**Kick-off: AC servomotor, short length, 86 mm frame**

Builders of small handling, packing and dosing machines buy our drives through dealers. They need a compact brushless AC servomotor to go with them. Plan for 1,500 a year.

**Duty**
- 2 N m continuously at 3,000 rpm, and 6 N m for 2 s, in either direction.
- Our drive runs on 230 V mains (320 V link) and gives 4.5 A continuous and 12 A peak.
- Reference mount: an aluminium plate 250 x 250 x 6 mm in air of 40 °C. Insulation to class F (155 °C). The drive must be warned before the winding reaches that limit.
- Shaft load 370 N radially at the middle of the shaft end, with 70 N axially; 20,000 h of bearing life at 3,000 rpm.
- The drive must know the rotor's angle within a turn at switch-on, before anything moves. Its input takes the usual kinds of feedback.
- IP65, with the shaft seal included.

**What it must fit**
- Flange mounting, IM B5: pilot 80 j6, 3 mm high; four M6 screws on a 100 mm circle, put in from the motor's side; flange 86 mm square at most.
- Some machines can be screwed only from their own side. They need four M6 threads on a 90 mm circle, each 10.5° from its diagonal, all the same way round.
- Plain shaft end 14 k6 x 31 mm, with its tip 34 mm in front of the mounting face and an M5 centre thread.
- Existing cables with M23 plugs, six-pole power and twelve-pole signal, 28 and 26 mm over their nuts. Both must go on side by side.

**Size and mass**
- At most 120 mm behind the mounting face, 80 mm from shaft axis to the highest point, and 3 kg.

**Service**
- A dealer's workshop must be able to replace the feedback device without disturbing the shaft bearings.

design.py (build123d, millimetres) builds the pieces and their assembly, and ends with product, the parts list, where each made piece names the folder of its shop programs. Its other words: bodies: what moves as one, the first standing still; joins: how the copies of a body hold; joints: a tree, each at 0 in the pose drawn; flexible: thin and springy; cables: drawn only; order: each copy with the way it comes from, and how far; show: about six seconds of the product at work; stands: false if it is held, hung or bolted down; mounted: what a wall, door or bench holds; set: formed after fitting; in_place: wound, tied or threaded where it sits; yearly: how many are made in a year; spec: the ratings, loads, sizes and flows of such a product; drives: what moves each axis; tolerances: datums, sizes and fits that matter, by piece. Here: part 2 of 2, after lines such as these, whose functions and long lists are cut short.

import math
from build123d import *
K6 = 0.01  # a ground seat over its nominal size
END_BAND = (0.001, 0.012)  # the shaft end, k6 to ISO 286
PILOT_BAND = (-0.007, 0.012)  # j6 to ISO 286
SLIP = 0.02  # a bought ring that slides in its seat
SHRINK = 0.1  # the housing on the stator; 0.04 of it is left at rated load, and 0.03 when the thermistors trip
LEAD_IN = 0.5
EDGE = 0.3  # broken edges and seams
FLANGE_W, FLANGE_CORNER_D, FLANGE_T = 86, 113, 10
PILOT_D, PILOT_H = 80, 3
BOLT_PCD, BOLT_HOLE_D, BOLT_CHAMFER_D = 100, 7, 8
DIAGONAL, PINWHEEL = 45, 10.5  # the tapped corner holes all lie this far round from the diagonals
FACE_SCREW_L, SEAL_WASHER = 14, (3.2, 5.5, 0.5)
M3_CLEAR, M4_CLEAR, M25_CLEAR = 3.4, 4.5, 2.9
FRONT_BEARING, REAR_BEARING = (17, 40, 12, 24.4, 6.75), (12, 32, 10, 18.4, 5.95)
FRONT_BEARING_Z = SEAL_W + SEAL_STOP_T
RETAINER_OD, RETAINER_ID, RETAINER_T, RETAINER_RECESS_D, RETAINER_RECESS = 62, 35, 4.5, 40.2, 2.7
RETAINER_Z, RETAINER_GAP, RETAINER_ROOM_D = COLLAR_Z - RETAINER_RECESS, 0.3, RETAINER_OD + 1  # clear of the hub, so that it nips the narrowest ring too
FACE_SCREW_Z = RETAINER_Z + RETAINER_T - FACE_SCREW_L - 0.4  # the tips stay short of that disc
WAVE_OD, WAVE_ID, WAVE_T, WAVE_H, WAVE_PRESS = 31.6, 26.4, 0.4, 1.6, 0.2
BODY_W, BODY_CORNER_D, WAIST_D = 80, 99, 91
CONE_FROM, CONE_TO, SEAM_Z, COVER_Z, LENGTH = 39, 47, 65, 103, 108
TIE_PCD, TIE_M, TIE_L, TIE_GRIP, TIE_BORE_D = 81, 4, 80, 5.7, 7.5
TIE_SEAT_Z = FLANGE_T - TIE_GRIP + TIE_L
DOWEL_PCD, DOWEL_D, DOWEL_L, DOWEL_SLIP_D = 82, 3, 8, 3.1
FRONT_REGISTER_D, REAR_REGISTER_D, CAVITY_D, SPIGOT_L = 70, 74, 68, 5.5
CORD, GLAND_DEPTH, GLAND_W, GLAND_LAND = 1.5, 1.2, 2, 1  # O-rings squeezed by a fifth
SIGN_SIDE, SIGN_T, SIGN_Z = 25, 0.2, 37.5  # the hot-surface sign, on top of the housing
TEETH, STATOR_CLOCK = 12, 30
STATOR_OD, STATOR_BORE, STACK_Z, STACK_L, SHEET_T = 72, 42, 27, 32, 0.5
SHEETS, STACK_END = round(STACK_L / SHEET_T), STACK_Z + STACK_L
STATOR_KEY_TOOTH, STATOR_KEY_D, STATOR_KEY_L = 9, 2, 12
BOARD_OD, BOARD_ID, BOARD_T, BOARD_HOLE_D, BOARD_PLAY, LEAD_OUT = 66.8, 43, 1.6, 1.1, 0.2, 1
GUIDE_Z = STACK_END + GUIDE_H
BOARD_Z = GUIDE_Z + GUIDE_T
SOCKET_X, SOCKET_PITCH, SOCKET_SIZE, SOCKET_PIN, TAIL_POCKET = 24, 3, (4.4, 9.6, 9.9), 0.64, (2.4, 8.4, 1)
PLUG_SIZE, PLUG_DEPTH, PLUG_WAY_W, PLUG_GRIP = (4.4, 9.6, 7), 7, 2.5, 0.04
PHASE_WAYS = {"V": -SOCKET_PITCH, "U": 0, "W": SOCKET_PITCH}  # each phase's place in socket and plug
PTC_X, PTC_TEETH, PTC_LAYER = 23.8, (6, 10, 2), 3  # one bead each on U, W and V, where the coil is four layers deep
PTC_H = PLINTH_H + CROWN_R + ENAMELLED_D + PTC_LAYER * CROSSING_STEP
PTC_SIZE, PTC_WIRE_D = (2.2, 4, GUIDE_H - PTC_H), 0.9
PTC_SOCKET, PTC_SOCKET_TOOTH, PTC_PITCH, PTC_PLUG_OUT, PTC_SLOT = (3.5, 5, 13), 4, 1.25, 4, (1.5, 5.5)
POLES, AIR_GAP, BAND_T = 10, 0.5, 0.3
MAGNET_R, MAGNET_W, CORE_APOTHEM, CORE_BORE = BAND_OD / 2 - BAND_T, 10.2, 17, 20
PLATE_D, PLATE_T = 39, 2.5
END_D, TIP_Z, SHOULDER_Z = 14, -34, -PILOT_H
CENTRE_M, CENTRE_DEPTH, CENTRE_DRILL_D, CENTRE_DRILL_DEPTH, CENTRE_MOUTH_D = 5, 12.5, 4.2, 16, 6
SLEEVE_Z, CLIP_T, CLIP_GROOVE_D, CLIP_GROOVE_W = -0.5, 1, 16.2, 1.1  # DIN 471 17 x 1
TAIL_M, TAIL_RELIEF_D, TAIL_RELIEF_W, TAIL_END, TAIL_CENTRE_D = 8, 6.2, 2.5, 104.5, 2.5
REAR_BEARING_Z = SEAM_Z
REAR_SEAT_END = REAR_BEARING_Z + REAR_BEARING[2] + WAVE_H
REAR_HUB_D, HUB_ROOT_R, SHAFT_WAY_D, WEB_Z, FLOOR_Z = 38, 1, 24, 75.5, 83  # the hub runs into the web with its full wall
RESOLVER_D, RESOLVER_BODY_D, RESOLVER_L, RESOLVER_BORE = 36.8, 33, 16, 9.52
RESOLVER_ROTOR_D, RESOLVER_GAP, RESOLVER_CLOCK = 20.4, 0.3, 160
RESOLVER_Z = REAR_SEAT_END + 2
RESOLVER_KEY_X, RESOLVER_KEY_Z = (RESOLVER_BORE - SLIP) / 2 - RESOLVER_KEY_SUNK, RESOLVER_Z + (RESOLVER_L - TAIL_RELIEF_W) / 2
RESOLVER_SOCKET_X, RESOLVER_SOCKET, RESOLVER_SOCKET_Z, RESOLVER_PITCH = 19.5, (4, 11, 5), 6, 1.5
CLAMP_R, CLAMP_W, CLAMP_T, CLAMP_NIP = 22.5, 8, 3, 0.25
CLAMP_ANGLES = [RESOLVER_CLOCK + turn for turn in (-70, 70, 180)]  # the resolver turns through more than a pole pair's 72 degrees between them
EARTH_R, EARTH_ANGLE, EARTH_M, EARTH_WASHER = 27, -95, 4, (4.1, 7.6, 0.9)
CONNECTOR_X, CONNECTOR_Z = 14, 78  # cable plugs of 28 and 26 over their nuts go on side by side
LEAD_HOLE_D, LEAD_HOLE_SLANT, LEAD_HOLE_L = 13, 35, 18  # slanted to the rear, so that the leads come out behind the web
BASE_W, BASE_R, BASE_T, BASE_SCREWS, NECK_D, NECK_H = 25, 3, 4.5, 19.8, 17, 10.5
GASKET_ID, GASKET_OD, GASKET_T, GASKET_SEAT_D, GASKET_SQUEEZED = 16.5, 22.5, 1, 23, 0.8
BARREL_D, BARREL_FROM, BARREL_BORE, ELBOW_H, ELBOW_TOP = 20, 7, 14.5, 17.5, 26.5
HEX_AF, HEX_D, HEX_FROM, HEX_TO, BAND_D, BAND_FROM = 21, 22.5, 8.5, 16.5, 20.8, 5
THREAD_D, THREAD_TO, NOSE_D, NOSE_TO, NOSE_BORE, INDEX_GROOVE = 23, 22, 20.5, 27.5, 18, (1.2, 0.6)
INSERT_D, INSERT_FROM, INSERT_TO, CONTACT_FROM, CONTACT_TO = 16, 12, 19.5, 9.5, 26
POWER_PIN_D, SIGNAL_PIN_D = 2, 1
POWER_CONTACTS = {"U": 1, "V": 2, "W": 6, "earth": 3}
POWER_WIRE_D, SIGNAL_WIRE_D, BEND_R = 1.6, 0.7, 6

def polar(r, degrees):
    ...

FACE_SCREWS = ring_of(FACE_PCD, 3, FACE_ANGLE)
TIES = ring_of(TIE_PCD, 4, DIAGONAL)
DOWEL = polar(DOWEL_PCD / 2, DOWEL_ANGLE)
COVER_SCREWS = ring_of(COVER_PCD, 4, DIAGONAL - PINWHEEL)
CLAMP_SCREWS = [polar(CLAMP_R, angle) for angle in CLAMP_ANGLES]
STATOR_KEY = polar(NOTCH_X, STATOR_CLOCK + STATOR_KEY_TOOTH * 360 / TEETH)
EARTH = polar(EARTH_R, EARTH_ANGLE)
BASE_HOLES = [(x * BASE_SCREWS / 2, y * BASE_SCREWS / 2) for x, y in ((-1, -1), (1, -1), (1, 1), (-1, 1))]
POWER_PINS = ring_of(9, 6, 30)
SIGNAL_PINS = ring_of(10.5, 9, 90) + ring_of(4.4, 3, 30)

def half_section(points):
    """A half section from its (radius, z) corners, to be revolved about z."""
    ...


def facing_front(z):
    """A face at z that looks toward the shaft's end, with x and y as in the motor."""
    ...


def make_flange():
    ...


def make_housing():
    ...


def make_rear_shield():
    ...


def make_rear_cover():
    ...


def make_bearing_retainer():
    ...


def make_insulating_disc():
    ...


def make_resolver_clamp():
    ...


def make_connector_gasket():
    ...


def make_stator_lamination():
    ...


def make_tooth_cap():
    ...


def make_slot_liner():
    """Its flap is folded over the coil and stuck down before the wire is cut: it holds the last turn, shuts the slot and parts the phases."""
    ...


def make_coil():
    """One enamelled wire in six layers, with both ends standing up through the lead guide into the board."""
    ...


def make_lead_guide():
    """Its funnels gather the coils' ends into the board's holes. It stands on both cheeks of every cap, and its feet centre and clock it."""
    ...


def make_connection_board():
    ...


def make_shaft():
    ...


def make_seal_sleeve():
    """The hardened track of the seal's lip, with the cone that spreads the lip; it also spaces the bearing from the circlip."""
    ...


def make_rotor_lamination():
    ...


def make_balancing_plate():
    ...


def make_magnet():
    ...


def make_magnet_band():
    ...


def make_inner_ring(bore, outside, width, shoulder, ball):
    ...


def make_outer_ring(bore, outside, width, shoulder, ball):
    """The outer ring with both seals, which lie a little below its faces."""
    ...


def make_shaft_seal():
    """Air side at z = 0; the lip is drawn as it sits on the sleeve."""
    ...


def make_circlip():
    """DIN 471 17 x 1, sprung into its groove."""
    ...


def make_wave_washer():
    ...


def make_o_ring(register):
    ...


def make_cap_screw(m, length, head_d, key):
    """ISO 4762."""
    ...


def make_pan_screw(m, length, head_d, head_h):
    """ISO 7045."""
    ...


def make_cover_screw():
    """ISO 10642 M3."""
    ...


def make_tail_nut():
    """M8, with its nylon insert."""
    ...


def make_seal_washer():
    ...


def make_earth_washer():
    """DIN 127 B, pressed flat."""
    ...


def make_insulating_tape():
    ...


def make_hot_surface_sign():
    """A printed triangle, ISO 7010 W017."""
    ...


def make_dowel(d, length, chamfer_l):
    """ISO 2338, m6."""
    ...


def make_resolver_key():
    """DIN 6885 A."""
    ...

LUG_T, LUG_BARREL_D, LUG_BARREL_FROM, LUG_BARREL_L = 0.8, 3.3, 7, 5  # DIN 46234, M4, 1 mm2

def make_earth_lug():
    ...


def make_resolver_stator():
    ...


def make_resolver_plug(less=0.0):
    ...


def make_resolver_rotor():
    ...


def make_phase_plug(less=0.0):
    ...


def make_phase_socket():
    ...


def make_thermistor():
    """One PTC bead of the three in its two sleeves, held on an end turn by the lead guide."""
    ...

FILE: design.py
def make_thermistor_plug(less=0.0):
    with BuildPart() as plug:
        with BuildSketch() as body:
            Rectangle(PTC_SOCKET[0] - 1 - less, PTC_SOCKET[1] - 1 - less)
            chamfer(body.vertices().group_by(Axis.X)[0], 0.6)  # its key
        extrude(amount=PTC_PLUG_OUT)
        extrude(body.sketch, amount=-PTC_PLUG_OUT)
    return plug.part


def make_thermistor_socket():
    """On the thermistors' own leads; it stands on the lead guide, and its shroud keeps its contacts 8 clear of the board."""
    with BuildPart() as socket:
        with BuildSketch():
            RectangleRounded(*PTC_SOCKET[:2], EDGE)
        extrude(amount=PTC_SOCKET[2])
        with Locations((0, 0, PTC_SOCKET[2])):
            add(make_thermistor_plug(less=PLUG_GRIP), mode=Mode.SUBTRACT)
    return socket.part


def make_connector_base():
    with BuildPart() as base:
        with BuildSketch():
            RectangleRounded(BASE_W, BASE_W, BASE_R)
        extrude(amount=BASE_T)
        fillet(base.edges().group_by(Axis.Z)[-1], LEAD_IN)
        with BuildSketch():
            Circle(NECK_D / 2)
        extrude(amount=NECK_H)
        chamfer(base.edges().group_by(Axis.Z)[-1], EDGE)
        with BuildSketch():  # the rim round this seat bears on bare metal, which sets the gasket's squeeze and earths the shell
            Circle(GASKET_SEAT_D / 2)
        extrude(amount=GASKET_SQUEEZED, mode=Mode.SUBTRACT)
        Hole(LEAD_HOLE_D / 2)
        with Locations(*BASE_HOLES):
            Hole(M25_CLEAR / 2)
    return base.part


def along_barrel(y):
    """A plane across the level barrel of a connector, that looks to the rear."""
    return Plane((0, y, ELBOW_H), x_dir=(-1, 0, 0), z_dir=(0, 1, 0))


def mitred_pipe(d, bottom, end):
    """An upright and a level round that meet in a mitre."""
    mitre = Plane((0, 0, ELBOW_H), z_dir=(0, 1, 1))
    with BuildPart() as pipe:
        with BuildSketch(Plane.XY.offset(bottom)):
            Circle(d / 2)
        extrude(amount=ELBOW_H + d)
        split(bisect_by=mitre, keep=Keep.BOTTOM)
        with BuildPart():
            with BuildSketch(along_barrel(end)):
                Circle(d / 2 - 0.05)
            extrude(amount=-end - d)
            split(bisect_by=mitre, keep=Keep.TOP)
    return pipe.part


def make_connector_nut():
    """The hexagon that holds the shell in the elbow, along z from the elbow's upright axis."""
    face, corner = HEX_AF / 2 - EDGE, HEX_D / 2
    with BuildPart() as nut:
        with BuildSketch(Plane.XY.offset(HEX_FROM)):
            RegularPolygon(HEX_AF / 2, 6, major_radius=False)
        extrude(amount=HEX_TO - HEX_FROM)
        revolve(half_section([(0, HEX_FROM), (face, HEX_FROM), (corner, HEX_FROM + 1), (corner, HEX_TO - 1), (face, HEX_TO), (0, HEX_TO)]), axis=Axis.Z, mode=Mode.INTERSECT)
    return nut.part


def make_connector_elbow():
    """Die-cast elbow with a flat top."""
    with BuildPart() as elbow:
        add(mitred_pipe(BARREL_D, BARREL_FROM, HEX_FROM + 2))
        split(bisect_by=Plane.XY.offset(ELBOW_TOP), keep=Keep.BOTTOM)
        split(bisect_by=Plane.XY.offset(BARREL_FROM), keep=Keep.TOP)
        with Locations(along_barrel(0)):
            add(make_connector_nut())
            with Locations((0, 0, BAND_FROM)):  # the raised band before the hexagon
                Cone(BAND_D / 2 - LEAD_IN, BAND_D / 2, LEAD_IN, align=(Align.CENTER, Align.CENTER, Align.MIN))
            with Locations((0, 0, BAND_FROM + LEAD_IN)):
                Cylinder(BAND_D / 2, HEX_FROM + 1 - BAND_FROM, align=(Align.CENTER, Align.CENTER, Align.MIN))
        add(mitred_pipe(BARREL_BORE, NECK_H, INSERT_FROM), mode=Mode.SUBTRACT)
        with BuildSketch(Plane.XY.offset(NECK_H)):  # grips the neck of the base, and swivels on it by force
            Circle((NECK_D - SLIP) / 2)
        extrude(amount=-NECK_H, mode=Mode.SUBTRACT)
        with BuildSketch(along_barrel(INSERT_FROM)):
            Circle(NOSE_BORE / 2)
        extrude(amount=HEX_TO - INSERT_FROM, mode=Mode.SUBTRACT)
    return elbow.part


def make_connector_shell():
    """The bright end, along z from the elbow's upright axis: thread M23 x 1, nose, key, and the groove that marks the key."""
    nose, thread, foot = NOSE_D / 2, THREAD_D / 2, NOSE_BORE / 2
    with BuildPart() as shell:
        revolve(half_section([(INSERT_D / 2, INSERT_FROM), (foot, INSERT_FROM), (foot, HEX_TO), (nose, HEX_TO), (nose, HEX_TO + LEAD_IN), (thread, HEX_TO + 1.5), (thread, THREAD_TO), (nose, THREAD_TO + 1),
                              (nose, NOSE_TO - 2.5), (nose - LEAD_IN, NOSE_TO - 2.5), (nose - LEAD_IN, NOSE_TO - 1.5), (nose, NOSE_TO - 1.5), (nose, NOSE_TO - EDGE), (nose - EDGE, NOSE_TO),
                              (foot, NOSE_TO), (foot, INSERT_TO), (INSERT_D / 2, INSERT_TO)]), axis=Axis.Z)
        with BuildSketch(Plane.XY.offset(INSERT_TO)), Locations((0, foot)):
            Rectangle(1.5, 2)
        extrude(amount=NOSE_TO - INSERT_TO - 1)
        with BuildSketch(Plane.XY.offset(THREAD_TO + 1)), Locations((0, nose)):
            Rectangle(INDEX_GROOVE[0], 2 * INDEX_GROOVE[1])
        extrude(amount=NOSE_TO - THREAD_TO, mode=Mode.SUBTRACT)
    return shell.part


def make_connector_insert(pins, d):
    with BuildPart() as insert:
        with BuildSketch(Plane.XY.offset(INSERT_FROM)):
            Circle(INSERT_D / 2)
            with Locations(*pins):
                Circle(d / 2, mode=Mode.SUBTRACT)
        extrude(amount=INSERT_TO - INSERT_FROM)
    return insert.part


def make_contact(d):
    """A pin with its crimp barrel."""
    with BuildPart() as contact:
        revolve(half_section([(0, CONTACT_FROM), (d / 2 + EDGE, CONTACT_FROM), (d / 2 + EDGE, INSERT_FROM), (d / 2, INSERT_FROM), (d / 2, CONTACT_TO - d / 2), (d / 5, CONTACT_TO), (0, CONTACT_TO)]), axis=Axis.Z)
    return contact.part


# ---------------------------------------------------------------- places

MOTOR = Plane((0, 0, FLANGE_W / 2), x_dir=(-1, 0, 0), z_dir=(0, 1, 0)).location
STATOR = MOTOR * Rot(0, 0, STATOR_CLOCK)
TOOTH = [STATOR * Rot(0, 0, 360 * k / TEETH) * Pos(0, 0, STACK_Z) for k in range(TEETH)]
OTHER_END = Pos(0, 0, STACK_L) * Rot(180, 0, 0)  # turns a liner or a cap end for end on its tooth
SOCKET = STATOR * Pos(SOCKET_X, 0, BOARD_Z + BOARD_T)
PLUG = SOCKET * Pos(0, 0, SOCKET_SIZE[2])
PTC = [TOOTH[k] * Pos(PTC_X, 0, STACK_L + PTC_H) for k in PTC_TEETH]
PTC_JACK = TOOTH[PTC_SOCKET_TOOTH] * Pos(PTC_X, 0, BOARD_Z - STACK_Z)
PTC_PLUG = PTC_JACK * Pos(0, 0, PTC_SOCKET[2])
RESOLVER = MOTOR * Rot(0, 0, RESOLVER_CLOCK) * Pos(0, 0, RESOLVER_Z)
RESOLVER_PLUG = RESOLVER * Pos(RESOLVER_SOCKET_X, 0, RESOLVER_SOCKET_Z + 1)
LUG = MOTOR * Pos(*EARTH, FLOOR_Z) * Rot(0, 0, EARTH_ANGLE + 90)
POWER, SIGNAL = (Pos(x, CONNECTOR_Z, (FLANGE_W + BODY_W) / 2) for x in (-CONNECTOR_X, CONNECTOR_X))
BARREL = along_barrel(0).location
GLAND = GLAND_LAND + GLAND_W / 2


def at(z, x=0, y=0):
    return MOTOR * Pos(x, y, z)


if __name__ == "__main__":
    stator_lamination, rotor_lamination, cap, liner, coil = make_stator_lamination(), make_rotor_lamination(), make_tooth_cap(), make_slot_liner(), make_coil()
    magnet, plate, clamp, gasket, dowel = make_magnet(), make_balancing_plate(), make_resolver_clamp(), make_connector_gasket(), make_dowel(DOWEL_D, DOWEL_L, EDGE)
    base, elbow, shell = make_connector_base(), make_connector_elbow(), make_connector_shell()
    power_pin, signal_pin, bead = make_contact(POWER_PIN_D), make_contact(SIGNAL_PIN_D), make_thermistor()
    face_screw, tie_screw, cover_screw = make_cap_screw(3, FACE_SCREW_L, 5.5, 2.5), make_cap_screw(TIE_M, TIE_L, 7, 3), make_cover_screw()
    clamp_screw, base_screw, seal_washer = make_pan_screw(3, 8, 5.6, 2.4), make_pan_screw(2.5, 8, 5, 2.1), make_seal_washer()
    assembly = Compound(children=[
        MOTOR * make_housing(),  # Housing-1
        MOTOR * make_flange(),  # Flange-1
        MOTOR * make_rear_shield(),  # Rear shield-1
        MOTOR * make_rear_cover(),  # Rear cover-1
        *[tooth * Pos(0, 0, k * SHEET_T) * stator_lamination for tooth in TOOTH for k in range(SHEETS)],  # Stator lamination
        *[tooth * end * Pos(0, 0, STACK_L) * cap for tooth in TOOTH for end in (OTHER_END, Location())],  # Tooth cap
        *[tooth * end * liner for tooth in TOOTH for end in (OTHER_END, Location())],  # Slot liner
        *[tooth * coil for tooth in TOOTH],  # Coil
        at(STACK_END - STATOR_KEY_L, *STATOR_KEY) * make_dowel(STATOR_KEY_D, STATOR_KEY_L, 0.2),  # Stator key-1
        STATOR * Pos(0, 0, GUIDE_Z) * make_lead_guide(),  # Lead guide-1
        STATOR * Pos(0, 0, BOARD_Z) * make_connection_board(),  # Connection board-1
        SOCKET * make_phase_socket(),  # Phase socket-1
        PLUG * make_phase_plug(),  # Phase plug-1
        *[place * bead for place in PTC],  # Thermistor
        PTC_JACK * make_thermistor_socket(),  # Thermistor socket-1
        PTC_PLUG * make_thermistor_plug(),  # Thermistor plug-1
        at(SEAM_Z - SPIGOT_L + LEAD_IN) * make_insulating_tape(),  # Insulating tape-1
        MOTOR * make_shaft(),  # Shaft-1
        *[at(STACK_Z + k * SHEET_T) * rotor_lamination for k in range(SHEETS)],  # Rotor lamination
        *[at(z) * plate for z in (STACK_Z - PLATE_T, STACK_END)],  # Balancing plate
        *[at(STACK_Z) * Rot(0, 0, 360 * k / POLES) * magnet for k in range(POLES)],  # Magnet
        at(STACK_Z) * make_magnet_band(),  # Magnet band-1
        at(FRONT_BEARING_Z) * make_inner_ring(*FRONT_BEARING),  # Front bearing inner ring-1
        at(FRONT_BEARING_Z) * make_outer_ring(*FRONT_BEARING),  # Front bearing outer ring-1
        at(REAR_BEARING_Z) * make_inner_ring(*REAR_BEARING),  # Rear bearing inner ring-1
        at(REAR_BEARING_Z) * make_outer_ring(*REAR_BEARING),  # Rear bearing outer ring-1
        at(REAR_SEAT_END - WAVE_H - WAVE_PRESS) * make_wave_washer(),  # Wave washer-1
        at(RETAINER_Z) * make_bearing_retainer(),  # Bearing retainer-1
        at(RETAINER_Z + RETAINER_T) * make_insulating_disc(),  # Insulating disc-1
        *[at(FACE_SCREW_Z, *p) * seal_washer for p in FACE_SCREWS],  # Sealing washer
        *[MOTOR * facing_front(FACE_SCREW_Z)(*p) * face_screw for p in FACE_SCREWS],  # Retainer screw
        at(SLEEVE_Z) * make_seal_sleeve(),  # Seal sleeve-1
        at(SLEEVE_Z - CLIP_T) * Rot(0, 0, DIAGONAL - 90) * make_circlip(),  # Circlip-1
        MOTOR * make_shaft_seal(),  # Shaft seal-1
        at(FLANGE_T + GLAND) * make_o_ring(FRONT_REGISTER_D),  # Flange O-ring-1
        at(SEAM_Z - GLAND) * make_o_ring(REAR_REGISTER_D),  # Shield O-ring-1
        at(COVER_Z - GLAND) * make_o_ring(CAVITY_D),  # Cover O-ring-1
        *[at(z - DOWEL_L / 2, *DOWEL) * dowel for z in (FLANGE_T, SEAM_Z)],  # Dowel
        *[at(TIE_SEAT_Z, *p) * tie_screw for p in TIES],  # Tie screw
        RESOLVER * make_resolver_stator(),  # Resolver stator-1
        at(RESOLVER_Z) * make_resolver_rotor(),  # Resolver rotor-1
        at(RESOLVER_KEY_Z, RESOLVER_KEY_X) * Rot(0, 90, 0) * make_resolver_key(),  # Resolver key-1
        RESOLVER_PLUG * make_resolver_plug(),  # Resolver plug-1
        at(RESOLVER_Z + RESOLVER_L) * make_tail_nut(),  # Resolver nut-1
        *[at(FLOOR_Z + CLAMP_NIP, *p) * Rot(0, 0, angle) * clamp for angle, p in zip(CLAMP_ANGLES, CLAMP_SCREWS)],  # Resolver clamp
        *[at(FLOOR_Z + CLAMP_NIP + CLAMP_T, *p) * clamp_screw for p in CLAMP_SCREWS],  # Clamp screw
        LUG * make_earth_lug(),  # Earth lug-1
        LUG * Pos(0, 0, LUG_T) * make_earth_washer(),  # Earth washer-1
        LUG * Pos(0, 0, LUG_T + EARTH_WASHER[2]) * make_pan_screw(EARTH_M, 6, 8, 3.1),  # Earth screw-1
        *[at(LENGTH - 0.04, *p) * cover_screw for p in COVER_SCREWS],  # Cover screw
        *[seat * gasket for seat in (POWER, SIGNAL)],  # Connector gasket
        *[seat * base for seat in (POWER, SIGNAL)],  # Connector base
        *[seat * Pos(*p, BASE_T) * base_screw for seat in (POWER, SIGNAL) for p in BASE_HOLES],  # Base screw
        POWER * elbow,  # Power elbow-1
        POWER * BARREL * shell,  # Power shell-1
        POWER * BARREL * make_connector_insert(POWER_PINS, POWER_PIN_D),  # Power insert-1
        *[POWER * BARREL * Pos(*p) * power_pin for p in POWER_PINS],  # Power contact
        SIGNAL * elbow,  # Signal elbow-1
        SIGNAL * BARREL * shell,  # Signal shell-1
        SIGNAL * BARREL * make_connector_insert(SIGNAL_PINS, SIGNAL_PIN_D),  # Signal insert-1
        *[SIGNAL * BARREL * Pos(*p) * signal_pin for p in SIGNAL_PINS],  # Signal contact
        Pos(0, SIGN_Z, (FLANGE_W + BODY_W) / 2) * make_hot_surface_sign(),  # Hot-surface sign-1
    ])


# ---------------------------------------------------------------- the product


def copies(name, count, first=1):
    return [f"{name}-{k}" for k in range(first, first + count)]


def point(place, x=0, y=0, z=0):
    return [round(v, 3) for v in (place * Pos(x, y, z)).position]


def way(place, x=0, y=0, z=0):
    return [round(b - a, 3) for a, b in zip(point(place), point(place, *Vector(x, y, z).normalized()))]


def lead(d, finish, stations):
    """A wire through stations, each a place, a point and the wire's direction there."""
    return {"d": d, "finish": finish, "through": [["stator", point(place, *p), way(place, *direction)] for place, p, direction in stations]}


def to_contact(seat, pin, start=None, bend=BEND_R / 2):
    """A lead's way to its contact: an arch in the rear room, up the slanted hole and round the elbow."""
    x, y, high = -0.9 * pin[0], -0.55 * pin[1], ELBOW_H + pin[1]
    back, down = polar(1, LEAD_HOLE_SLANT - 90)
    stations = [*[(seat, (x, y + back * depth, down * depth), (0, -back, -down)) for depth in (LEAD_HOLE_L - BEND_R, 2)], (seat, (x, y, 2), (0, 0, 1)), (seat, (x, y, high - BEND_R), (0, 0, 1)),
                (seat, (-pin[0], y + BEND_R, high), (0, 1, 0)), (seat, (-pin[0], CONTACT_FROM, high), (0, 1, 0))]
    if start is None:
        return stations
    a, b = Vector(point(*start)), Vector(point(seat, *stations[0][1]))
    span = Vector(b.X - a.X, 0, b.Z - a.Z).normalized()
    return [(start[0], start[1:], (0, 0, 1)), (Location(), tuple(a + (span + Vector(REAR)) * bend), tuple(span)), *stations]


def phase_lead(phase, finish):
    return lead(POWER_WIRE_D, finish, to_contact(POWER, POWER_PINS[POWER_CONTACTS[phase] - 1], (PLUG, 0, PHASE_WAYS[phase], PLUG_SIZE[2]), BEND_R - 1))


def earth_lead():
    over = [(MOTOR, (*polar(r, a), z), (*polar(1, a + turn), rise)) for r, a, z, turn, rise in ((29.5, -40, 89, 90, 0.6), (28.5, 0, 97, 95, 0.25), (24, 35, 99.5, 110, 0))]
    return lead(POWER_WIRE_D, "#9ab520 plastic", [(LUG, (LUG_BARREL_FROM + 1, 0, LUG_BARREL_D / 2), (1, 0, 0)), (LUG, (LUG_BARREL_FROM + LUG_BARREL_L + 1, 0, LUG_BARREL_D / 2), (1, 0, 0)),
                                                 *over, *to_contact(POWER, POWER_PINS[POWER_CONTACTS["earth"] - 1])])


def resolver_lead(k, pin, finish):
    return lead(SIGNAL_WIRE_D, finish, to_contact(SIGNAL, SIGNAL_PINS[pin], (RESOLVER_PLUG, 0, (k - 2.5) * RESOLVER_PITCH, RESOLVER_SOCKET[2] + 2)))


def thermistor_leads():
    """The three beads in series: down from the socket, once round under the lead guide, and up to the socket again."""
    level = STACK_L + PTC_H + PTC_SIZE[2] / 2
    ends = (PTC_SOCKET_TOOTH, *PTC_TEETH, PTC_SOCKET_TOOTH)

    def side(k, toward):
        """The stations at a bead or at the socket, from there outward."""
        if k != PTC_SOCKET_TOOTH:
            return [(TOOTH[k], (PTC_X, toward * PTC_SIZE[1] / 2, level), (0, 1, 0))]
        return [(PTC_JACK, (0, toward * PTC_PITCH / 2, 0), (0, 0, -toward)), (TOOTH[k], (PTC_X, toward * (PTC_PITCH / 2 + BOARD_Z - STACK_Z - level), level), (0, 1, 0))]

    return [lead(PTC_WIRE_D, "blue plastic", [*side(a, 1), *[(TOOTH[(a + n) % TEETH], (PTC_X, 0, level), (0, 1, 0)) for n in range(1, (b - a) % TEETH)], *side(b, -1)[::-1]])
            for a, b in zip(ends, ends[1:])]


def temperature_lead(y, pin):
    return lead(SIGNAL_WIRE_D, "blue plastic", to_contact(SIGNAL, SIGNAL_PINS[pin], (PTC_PLUG, 0, y, PTC_PLUG_OUT)))


POWER_RECEPTACLE = "angled receptacle M23 x 1, power, 6 poles, 630 V 28 A, IP67"
SIGNAL_RECEPTACLE = "angled receptacle M23 x 1, signal, 12 poles, 160 V 7 A, IP67"
RESOLVER_UNIT = "hollow-shaft resolver, size 15, 2 poles, 7 V 10 kHz, ratio 0.5, keyed rotor, 155 C"
FRONT, REAR, UP = [0, -1, 0], [0, 1, 0], [0, 0, 1]
LOAD_POINT = point(MOTOR, z=(SHOULDER_Z + TIP_Z) / 2)
STACKS = [copies("Stator lamination", SHEETS, 1 + k * SHEETS) for k in range(TEETH)]
CORE, MAGNETS, COILS = copies("Rotor lamination", SHEETS), copies("Magnet", POLES), copies("Coil", TEETH)
BEADS = copies("Thermistor", len(PTC_TEETH))
CAPS, LINERS = ([copies(name, 2, 1 + 2 * k) for k in range(TEETH)] for name in ("Tooth cap", "Slot liner"))
POWER_PARTS = ["Power elbow-1", "Power shell-1", "Power insert-1", *copies("Power contact", len(POWER_PINS))]
SIGNAL_PARTS = ["Signal elbow-1", "Signal shell-1", "Signal insert-1", *copies("Signal contact", len(SIGNAL_PINS))]


def put(names, direction, travel):
    return {"put": [names] if isinstance(names, str) else names, "from": direction, "travel": travel}


def tooth_steps(k):
    """Stack, insulate and wind one tooth; the liners' flaps are folded down last."""
    return [{"put": STACKS[k][:1]}, *[put(sheet, REAR, 2) for sheet in STACKS[k][1:]], put(CAPS[k][0], FRONT, 5), put(CAPS[k][1], REAR, 5),
            put(LINERS[k][0], way(TOOTH[k], 0, -1, 0), 10), put(LINERS[k][1], way(TOOTH[k], 0, 1, 0), 10), {"put": [COILS[k]], "in_place": "wound"}]


product = {
    "name": "AC servomotor",
    "yearly": 1500,  # of this one frame and length
    "pieces": {
        "Housing": {"folder": "housing", "material": "aluminium 6063-T6", "finish": "black paint"},
        "Flange": {"folder": "flange", "material": "aluminium 6061-T6", "finish": "aluminium"},
        "Rear shield": {"folder": "rear_shield", "material": "aluminium 6063-T6", "finish": "black paint"},
        "Rear cover": {"folder": "rear_cover", "material": "aluminium 6061-T6", "finish": "black paint"},
        "Stator lamination": {"folder": "stator_lamination", "material": "electrical steel M400-50A", "finish": "grey steel"},
        "Tooth cap": {"folder": "tooth_cap", "material": "PPS-GF40", "finish": "#e8e2d0 plastic"},
        "Slot liner": {"folder": "slot_liner", "material": "PET", "finish": "white plastic", "set": True},  # this and the next are polyester film faced with aramid paper (NMN), class F, 155 C
        "Insulating disc": {"folder": "insulating_disc", "material": "PET", "finish": "white plastic"},
        "Lead guide": {"folder": "lead_guide", "material": "PPS-GF40", "finish": "#e8e2d0 plastic"},
        "Coil": {"folder": "coil", "material": "copper", "finish": "copper", "flexible": True},  # limp wire while it is wound, and rigid once the resin has cured
        "Connection board": {"folder": "connection_board", "material": "FR4", "finish": "green plastic"},
        "Shaft": {"folder": "shaft", "material": "steel C45", "finish": "bright steel", "threads": [{"male": True, "d": TAIL_M, "pitch": 1.25, "from": [0, 0, RESOLVER_Z + RESOLVER_L], "to": [0, 0, TAIL_END]}]},
        "Rotor lamination": {"folder": "rotor_lamination", "material": "electrical steel M400-50A", "finish": "grey steel"},
        "Balancing plate": {"folder": "balancing_plate", "material": "brass C360", "finish": "brass"},
        "Seal sleeve": {"folder": "seal_sleeve", "material": "stainless steel 420", "finish": "bright steel"},
        "Bearing retainer": {"folder": "bearing_retainer", "material": "structural steel S355", "finish": "zinc steel"},
        "Resolver clamp": {"folder": "resolver_clamp", "material": "structural steel S355", "finish": "zinc steel"},
        "Connector gasket": {"folder": "connector_gasket", "material": "rubber FKM", "finish": "black rubber"},
        "Magnet": {"bought": "NdFeB loaf magnet N45SH, 31.5 x 10.2 x 3.2, nickel plated", "material": "neodymium", "finish": "nickel", "grams": 7.2},
        "Magnet band": {"bought": "glass banding tape, class F, with resin, 0.3 thick", "material": "glass fibre and epoxy", "finish": "#d9d2a8 plastic", "grams": 2.3},
        "Insulating tape": {"bought": "glass cloth tape, self-adhesive, class H, 15 x 0.18, 3 kV", "material": "glass fibre", "finish": "white plastic", "grams": 0.8},
        "Hot-surface sign": {"bought": "hot-surface warning label ISO 7010 W017, triangle of 25 side, polyester, self-adhesive, rated 150 C", "material": "PET", "finish": "yellow plastic", "grams": 0.07},
        "Front bearing inner ring": {"bought": "BEARING 6203"},  # both bearings are sealed with FKM lips, greased for life with polyurea grease for 160 C, clearance C3
        "Front bearing outer ring": {"bought": "BEARING 6203"},
        "Rear bearing inner ring": {"bought": "BEARING 6201"},
        "Rear bearing outer ring": {"bought": "BEARING 6201"},
        "Wave washer": {"bought": "wave spring washer for bearing 6201, 31.6 x 26.4 x 0.4, free height 2.5, 50 N at 1.6", "material": "spring steel", "finish": "bright steel", "grams": 0.744, "flexible": True},
        "Circlip": {"bought": "shaft circlip DIN 471 17 x 1, groove 16.2 x 1.1", "material": "spring steel", "finish": "black steel", "grams": 0.833},
        "Shaft seal": {"bought": "rotary shaft seal 24 x 31 x 4, FKM", "material": "rubber FKM", "finish": "#b3200f rubber", "grams": 3},
        "Flange O-ring": {"bought": "ORING 67x1.5", "material": "rubber FKM"},
        "Shield O-ring": {"bought": "ORING 71x1.5", "material": "rubber FKM"},
        "Cover O-ring": {"bought": "ORING 65x1.5", "material": "rubber FKM"},
        "Dowel": {"bought": "ISO2338 3x8"},
        "Stator key": {"bought": "ISO2338 2x12"},
        "Resolver key": {"bought": "parallel key DIN6885 A 3 x 3 x 10, steel C45", "material": "steel C45", "finish": "bright steel", "grams": 0.66},
        "Retainer screw": {"bought": "ISO4762 M3x14", "finish": "black steel"},
        "Sealing washer": {"bought": "soft copper sealing washer for M3, 3.2 x 5.5 x 0.5", "material": "copper", "finish": "copper", "grams": 0.07},
        "Tie screw": {"bought": "ISO4762 M4x80"},
        "Cover screw": {"bought": "ISO10642 M3x10", "finish": "black steel"},
        "Clamp screw": {"bought": "ISO7045 M3x8"},
        "Earth screw": {"bought": "ISO7045 M4x6"},
        "Earth washer": {"bought": "spring lock washer M4, DIN 127 B, 4.1 x 7.6 x 0.9", "material": "spring steel", "finish": "zinc steel", "grams": 0.22},
        "Base screw": {"bought": "ISO7045 M2.5x8", "finish": "black steel"},
        "Resolver nut": {"bought": "ISO7040 M8"},  # 3 N m, with the shaft's end in a collet
        "Earth lug": {"bought": "bare crimp ring terminal DIN 46234 M4, 0.5-1 mm2", "material": "copper, tinned", "finish": "tin", "grams": 0.65},
        "Resolver stator": {"bought": RESOLVER_UNIT, "material": "steel", "finish": "stainless steel", "grams": 50},
        "Resolver rotor": {"bought": RESOLVER_UNIT, "material": "steel", "finish": "grey steel", "grams": 25},
        "Resolver plug": {"bought": "high-temperature crimp plug, 1.5 mm pitch, 6 ways, gold contacts, 50 V 1 A, rated 150 C", "material": "PPS-GF40", "finish": "white plastic", "grams": 0.2},
        "Phase socket": {"bought": "high-temperature board header, 3 mm pitch, 3 ways, upright, 600 V 13 A, rated 150 C", "material": "PPS-GF40", "finish": "black plastic", "grams": 0.6},
        "Phase plug": {"bought": "high-temperature crimp plug, 3 mm pitch, 3 ways, 600 V 13 A, rated 150 C", "material": "PPS-GF40", "finish": "black plastic", "grams": 0.7},
        "Thermistor": {"bought": "triple PTC winding thermistor DIN 44082, 145 C, beads and leads with reinforced insulation, 4 kV", "material": "ceramic", "finish": "blue plastic", "grams": 0.05},
        "Thermistor socket": {"bought": "high-temperature wire-to-wire socket with shroud, 1.25 mm pitch, 2 ways, 450 V 2 A, rated 150 C", "material": "PPS-GF40", "finish": "white plastic", "grams": 0.3},
        "Thermistor plug": {"bought": "high-temperature crimp plug, 1.25 mm pitch, 2 ways, 450 V 2 A, rated 150 C", "material": "PPS-GF40", "finish": "white plastic", "grams": 0.1},
        "Connector base": {"bought": "square mounting flange for angled receptacles M23, 25 x 25, holes 19.8", "material": "zinc", "finish": "black paint", "grams": 15},
        "Power elbow": {"bought": POWER_RECEPTACLE, "material": "zinc", "finish": "black paint", "grams": 30},
        "Power shell": {"bought": POWER_RECEPTACLE, "material": "brass", "finish": "nickel", "grams": 11},
        "Power insert": {"bought": POWER_RECEPTACLE, "material": "PA6-GF30 V0", "finish": "grey plastic", "grams": 2},
        "Power contact": {"bought": POWER_RECEPTACLE, "material": "brass", "finish": "gold", "grams": 0.5},
        "Signal elbow": {"bought": SIGNAL_RECEPTACLE, "material": "zinc", "finish": "black paint", "grams": 30},
        "Signal shell": {"bought": SIGNAL_RECEPTACLE, "material": "brass", "finish": "nickel", "grams": 11},
        "Signal insert": {"bought": SIGNAL_RECEPTACLE, "material": "PA6-GF30 V0", "finish": "grey plastic", "grams": 2},
        "Signal contact": {"bought": SIGNAL_RECEPTACLE, "material": "brass", "finish": "gold", "grams": 0.12},
    },
    "bodies": {
        "stator": ["Housing-1"],
        "rotor": ["Shaft-1", *CORE, *MAGNETS, "Magnet band-1", *copies("Balancing plate", 2), "Front bearing inner ring-1", "Rear bearing inner ring-1", "Seal sleeve-1", "Circlip-1", "Resolver key-1", "Resolver rotor-1", "Resolver nut-1"],
    },
    "joins": [
        *[[a, b, "glue"] for stack in (*STACKS, CORE) for a, b in zip(stack, stack[1:])],  # the strip's bonding varnish
        *[[a[SHEETS // 2], b[SHEETS // 2], "weld"] for a, b in zip(STACKS, STACKS[1:] + STACKS[:1])],
        *[[stack[SHEETS // 2], "Housing-1", "glue"] for stack in STACKS],
        ["Stator key-1", "Housing-1", "glue"],
        *[[cap, stack[end], "glue"] for stack, caps in zip(STACKS, CAPS) for cap, end in zip(caps, (0, -1))],  # this and the next four: impregnating resin
        *[[coil, piece, "glue"] for coil, caps, liners in zip(COILS, CAPS, LINERS) for piece in caps + liners],
        *[["Lead guide-1", caps[1], "glue"] for caps in CAPS],
        *[[piece, "Lead guide-1", "glue"] for piece in ("Connection board-1", "Thermistor socket-1", *BEADS)],
        *[[bead, COILS[k], "glue"] for bead, k in zip(BEADS, PTC_TEETH)],
        *[[coil, "Connection board-1", "solder"] for coil in COILS],
        ["Phase socket-1", "Connection board-1", "solder"],
        ["Phase plug-1", "Phase socket-1", "press"],  # this and the next two hold by their contacts and the latch that they are sold with
        ["Resolver plug-1", "Resolver stator-1", "press"],
        ["Thermistor plug-1", "Thermistor socket-1", "press"],
        ["Insulating disc-1", "Bearing retainer-1", "glue"],
        ["Insulating tape-1", "Rear shield-1", "glue"],
        ["Hot-surface sign-1", "Housing-1", "glue"],
        *[[piece, "Shaft-1", "press"] for piece in (*CORE, *copies("Balancing plate", 2), "Front bearing inner ring-1", "Rear bearing inner ring-1", "Seal sleeve-1", "Resolver key-1")],
        ["Circlip-1", "Shaft-1", "snap"],
        *[[magnet, "Magnet band-1", "glue"] for magnet in MAGNETS],
        *[[magnet, "Balancing plate-1", "glue"] for magnet in MAGNETS],  # each is glued along its flat on the core, across all its sheets, and butts on this plate
        ["Shaft seal-1", "Flange-1", "press"],  # its rubber jacket is sold oversize, and drawn as it sits
        *[[dowel, "Housing-1", "press"] for dowel in copies("Dowel", 2)],
        ["Power elbow-1", "Connector base-1", "press"],  # an elbow is sold on its base, and swivels on it by force to free the rear screws
        ["Signal elbow-1", "Connector base-2", "press"],
    ],
    "joints": [{"name": "shaft", "type": "hinge", "on": "stator", "moves": "rotor", "at": point(MOTOR), "axis": FRONT}],
    "drives": [{"joint": "shaft", "by": ["Coil-1", "Magnet-1"], "rated": 2, "peak": 6, "speed": 18000, "brake": False}],
    # Power: three phases from an outside servo drive on 230 V mains (320 V link), 3.9 A rated and 12 A peak for 2 s, on 1 mm2 leads.
    #   U, V, W: power contacts 1, 2, 6 - phase plug - board - four coils in series each - star. Earth: contact 3 - lug on the rear shield. Contacts 4 and 5 (brake) stay empty.
    #   At 2 N m and 3,000 rpm, on a 250 x 250 x 6 plate in air of 40 C, it loses 88 W: the case runs at about 100 C and the winding at 125 C.
    # Resolver: 7 V 10 kHz, 50 mA from the drive's feedback input; excitation, sine and cosine pairs from its plug to six signal contacts.
    # Thermistors: one bead a phase, in series; 2.5 V, 1 mA from the drive's temperature input, through their plug on two more signal contacts. They trip at 145 C.
    # The power leads and the signal leads each run in a sleeve of glass braid through their hole, and are laced; they are drawn bare
    "cables": [
        phase_lead("U", "black plastic"), phase_lead("V", "red plastic"), phase_lead("W", "white plastic"), earth_lead(),
        *[resolver_lead(k, pin, f"{colour} plastic") for k, (pin, colour) in enumerate(zip((0, 8, 7, 11, 6, 4), ("red", "white", "yellow", "grey", "black", "orange")))],
        *thermistor_leads(), temperature_lead(-PTC_PITCH / 2, 2), temperature_lead(PTC_PITCH / 2, 3),
    ],

    "order": [
        *[{"group": f"tooth {k + 1}", "steps": tooth_steps(k)} for k in range(TEETH)],
        {"group": "terminals", "steps": [{"put": ["Connection board-1"]}, put("Phase socket-1", REAR, 10)]},
        {"group": "board", "steps": [{"put": ["Lead guide-1"]}, put("@terminals", REAR, 10), put("Thermistor socket-1", REAR, 10), put(BEADS, FRONT, 10)]},
        {"group": "stator", "steps": [  # closed and welded on a mandrel, and dipped in resin with its board on and its sockets and outside masked
            {"put": ["@tooth 1"]},
            *[put(f"@tooth {k + 1}", REAR, 55) for k in range(1, TEETH)],
            put("@board", REAR, 10)]},
        {"group": "retainer", "steps": [{"put": ["Bearing retainer-1"]}, put("Insulating disc-1", REAR, 5)]},
        {"group": "rotor", "steps": [
            {"put": ["Shaft-1"]},
            put("Balancing plate-1", REAR, 80), *[put(sheet, REAR, 80) for sheet in CORE], put("Balancing plate-2", REAR, 45),
            *[put(magnet, way(MOTOR, *polar(1, 360 * k / POLES)), 10) for k, magnet in enumerate(MAGNETS)],
            {"put": ["Magnet band-1"], "in_place": "wound"},
            put(["Rear bearing inner ring-1", "Rear bearing outer ring-1"], REAR, 40),
            put("Resolver key-1", way(MOTOR, 1, 0, 0), 10),
            put("@retainer", FRONT, 60),
            put(["Front bearing inner ring-1", "Front bearing outer ring-1"], FRONT, 55),
            put("Seal sleeve-1", FRONT, 45),
            put("Flange-1", FRONT, 55), put(copies("Sealing washer", 3), FRONT, 10), put(copies("Retainer screw", 3), FRONT, 25),
            put("Shaft seal-1", FRONT, 45), put("Circlip-1", FRONT, 40), put("Flange O-ring-1", REAR, 95)]},
        {"group": "shield", "steps": [{"put": ["Rear shield-1"]}, {"put": ["Insulating tape-1"], "in_place": "wound"}, put("Wave washer-1", FRONT, 20), put("Shield O-ring-1", FRONT, 10)]},
        {"group": "cover", "steps": [{"put": ["Rear cover-1"]}, put("Cover O-ring-1", FRONT, 10)]},
        {"put": ["Housing-1"]},
        put("@stator", REAR, 50), put("Stator key-1", REAR, 25), put("Dowel-1", FRONT, 10), put("Dowel-2", REAR, 10),
        put("@rotor", FRONT, 100), put("@shield", REAR, 45), put(copies("Tie screw", 4), REAR, 105),
        put(copies("Connector gasket", 2), UP, 10), put(copies("Connector base", 2), UP, 10), put(copies("Base screw", 8), UP, 20),
        put(POWER_PARTS, UP, 15), put(SIGNAL_PARTS, UP, 30),
        put("Phase plug-1", REAR, 35), put("Thermistor plug-1", REAR, 30),
        put("Earth lug-1", REAR, 25), put("Earth washer-1", REAR, 25), put("Earth screw-1", REAR, 30),
        put(["Resolver stator-1", "Resolver rotor-1"], REAR, 30), put("Resolver nut-1", REAR, 15), put("Resolver plug-1", REAR, 20),
        put(copies("Resolver clamp", 3), REAR, 25), put(copies("Clamp screw", 3), REAR, 30),  # tightened once the resolver is trimmed to its zero; each clamp then tips onto its heel
        put("@cover", REAR, 15), put(copies("Cover screw", 4), REAR, 15),
        put("Hot-surface sign-1", UP, 10),
    ],
    "show": [{"move": {"shaft": 90}, "seconds": 0.8}, {"move": {"shaft": 180}, "seconds": 0.8}, {"move": {"shaft": -180}, "seconds": 1.4}, {"move": {"shaft": 1080}, "seconds": 3, "steady": True}],
    "tolerances": {
        "Balancing plate": {"features": [{"at": [CORE_BORE / 2, 0, PLATE_T / 2], "size": "H7", "ra": 0.8}]},
        "Flange": {"features": [{"at": [PILOT_D / 2, 0, -PILOT_H / 2], "size": list(PILOT_BAND), "position": 0.02, "ra": 0.8}]},
        "Housing": {"features": [{"at": [(STATOR_OD - SHRINK) / 2, 0, STACK_Z + STACK_L / 2], "size": "JS7", "ra": 0.8}]},
        "Shaft": {"features": [{"at": [(END_D + K6) / 2, 0, (SHOULDER_Z + TIP_Z) / 2], "size": [round(limit - K6, 3) for limit in END_BAND], "ra": 0.4}]},
    },
    "stands": False,
    "mounted": ["Flange-1"],
    "spec": {
        "grams": 2200,
        "size": [FLANGE_W, LENGTH - TIP_Z, None],
        "mates": [["Flange-1", f"PCD {BOLT_PCD}"], ["Shaft-1", f"M{CENTRE_M}"]],
        "loads": [{"on": "Shaft-1", "newtons": 370, "way": [0, 0, -1], "at": LOAD_POINT}, {"on": "Shaft-1", "newtons": 70, "way": REAR, "at": LOAD_POINT}, {"joint": "shaft", "newton_metres": 6}],
        "volts": 230, "watts": 630, "ip": 65,
    },
}
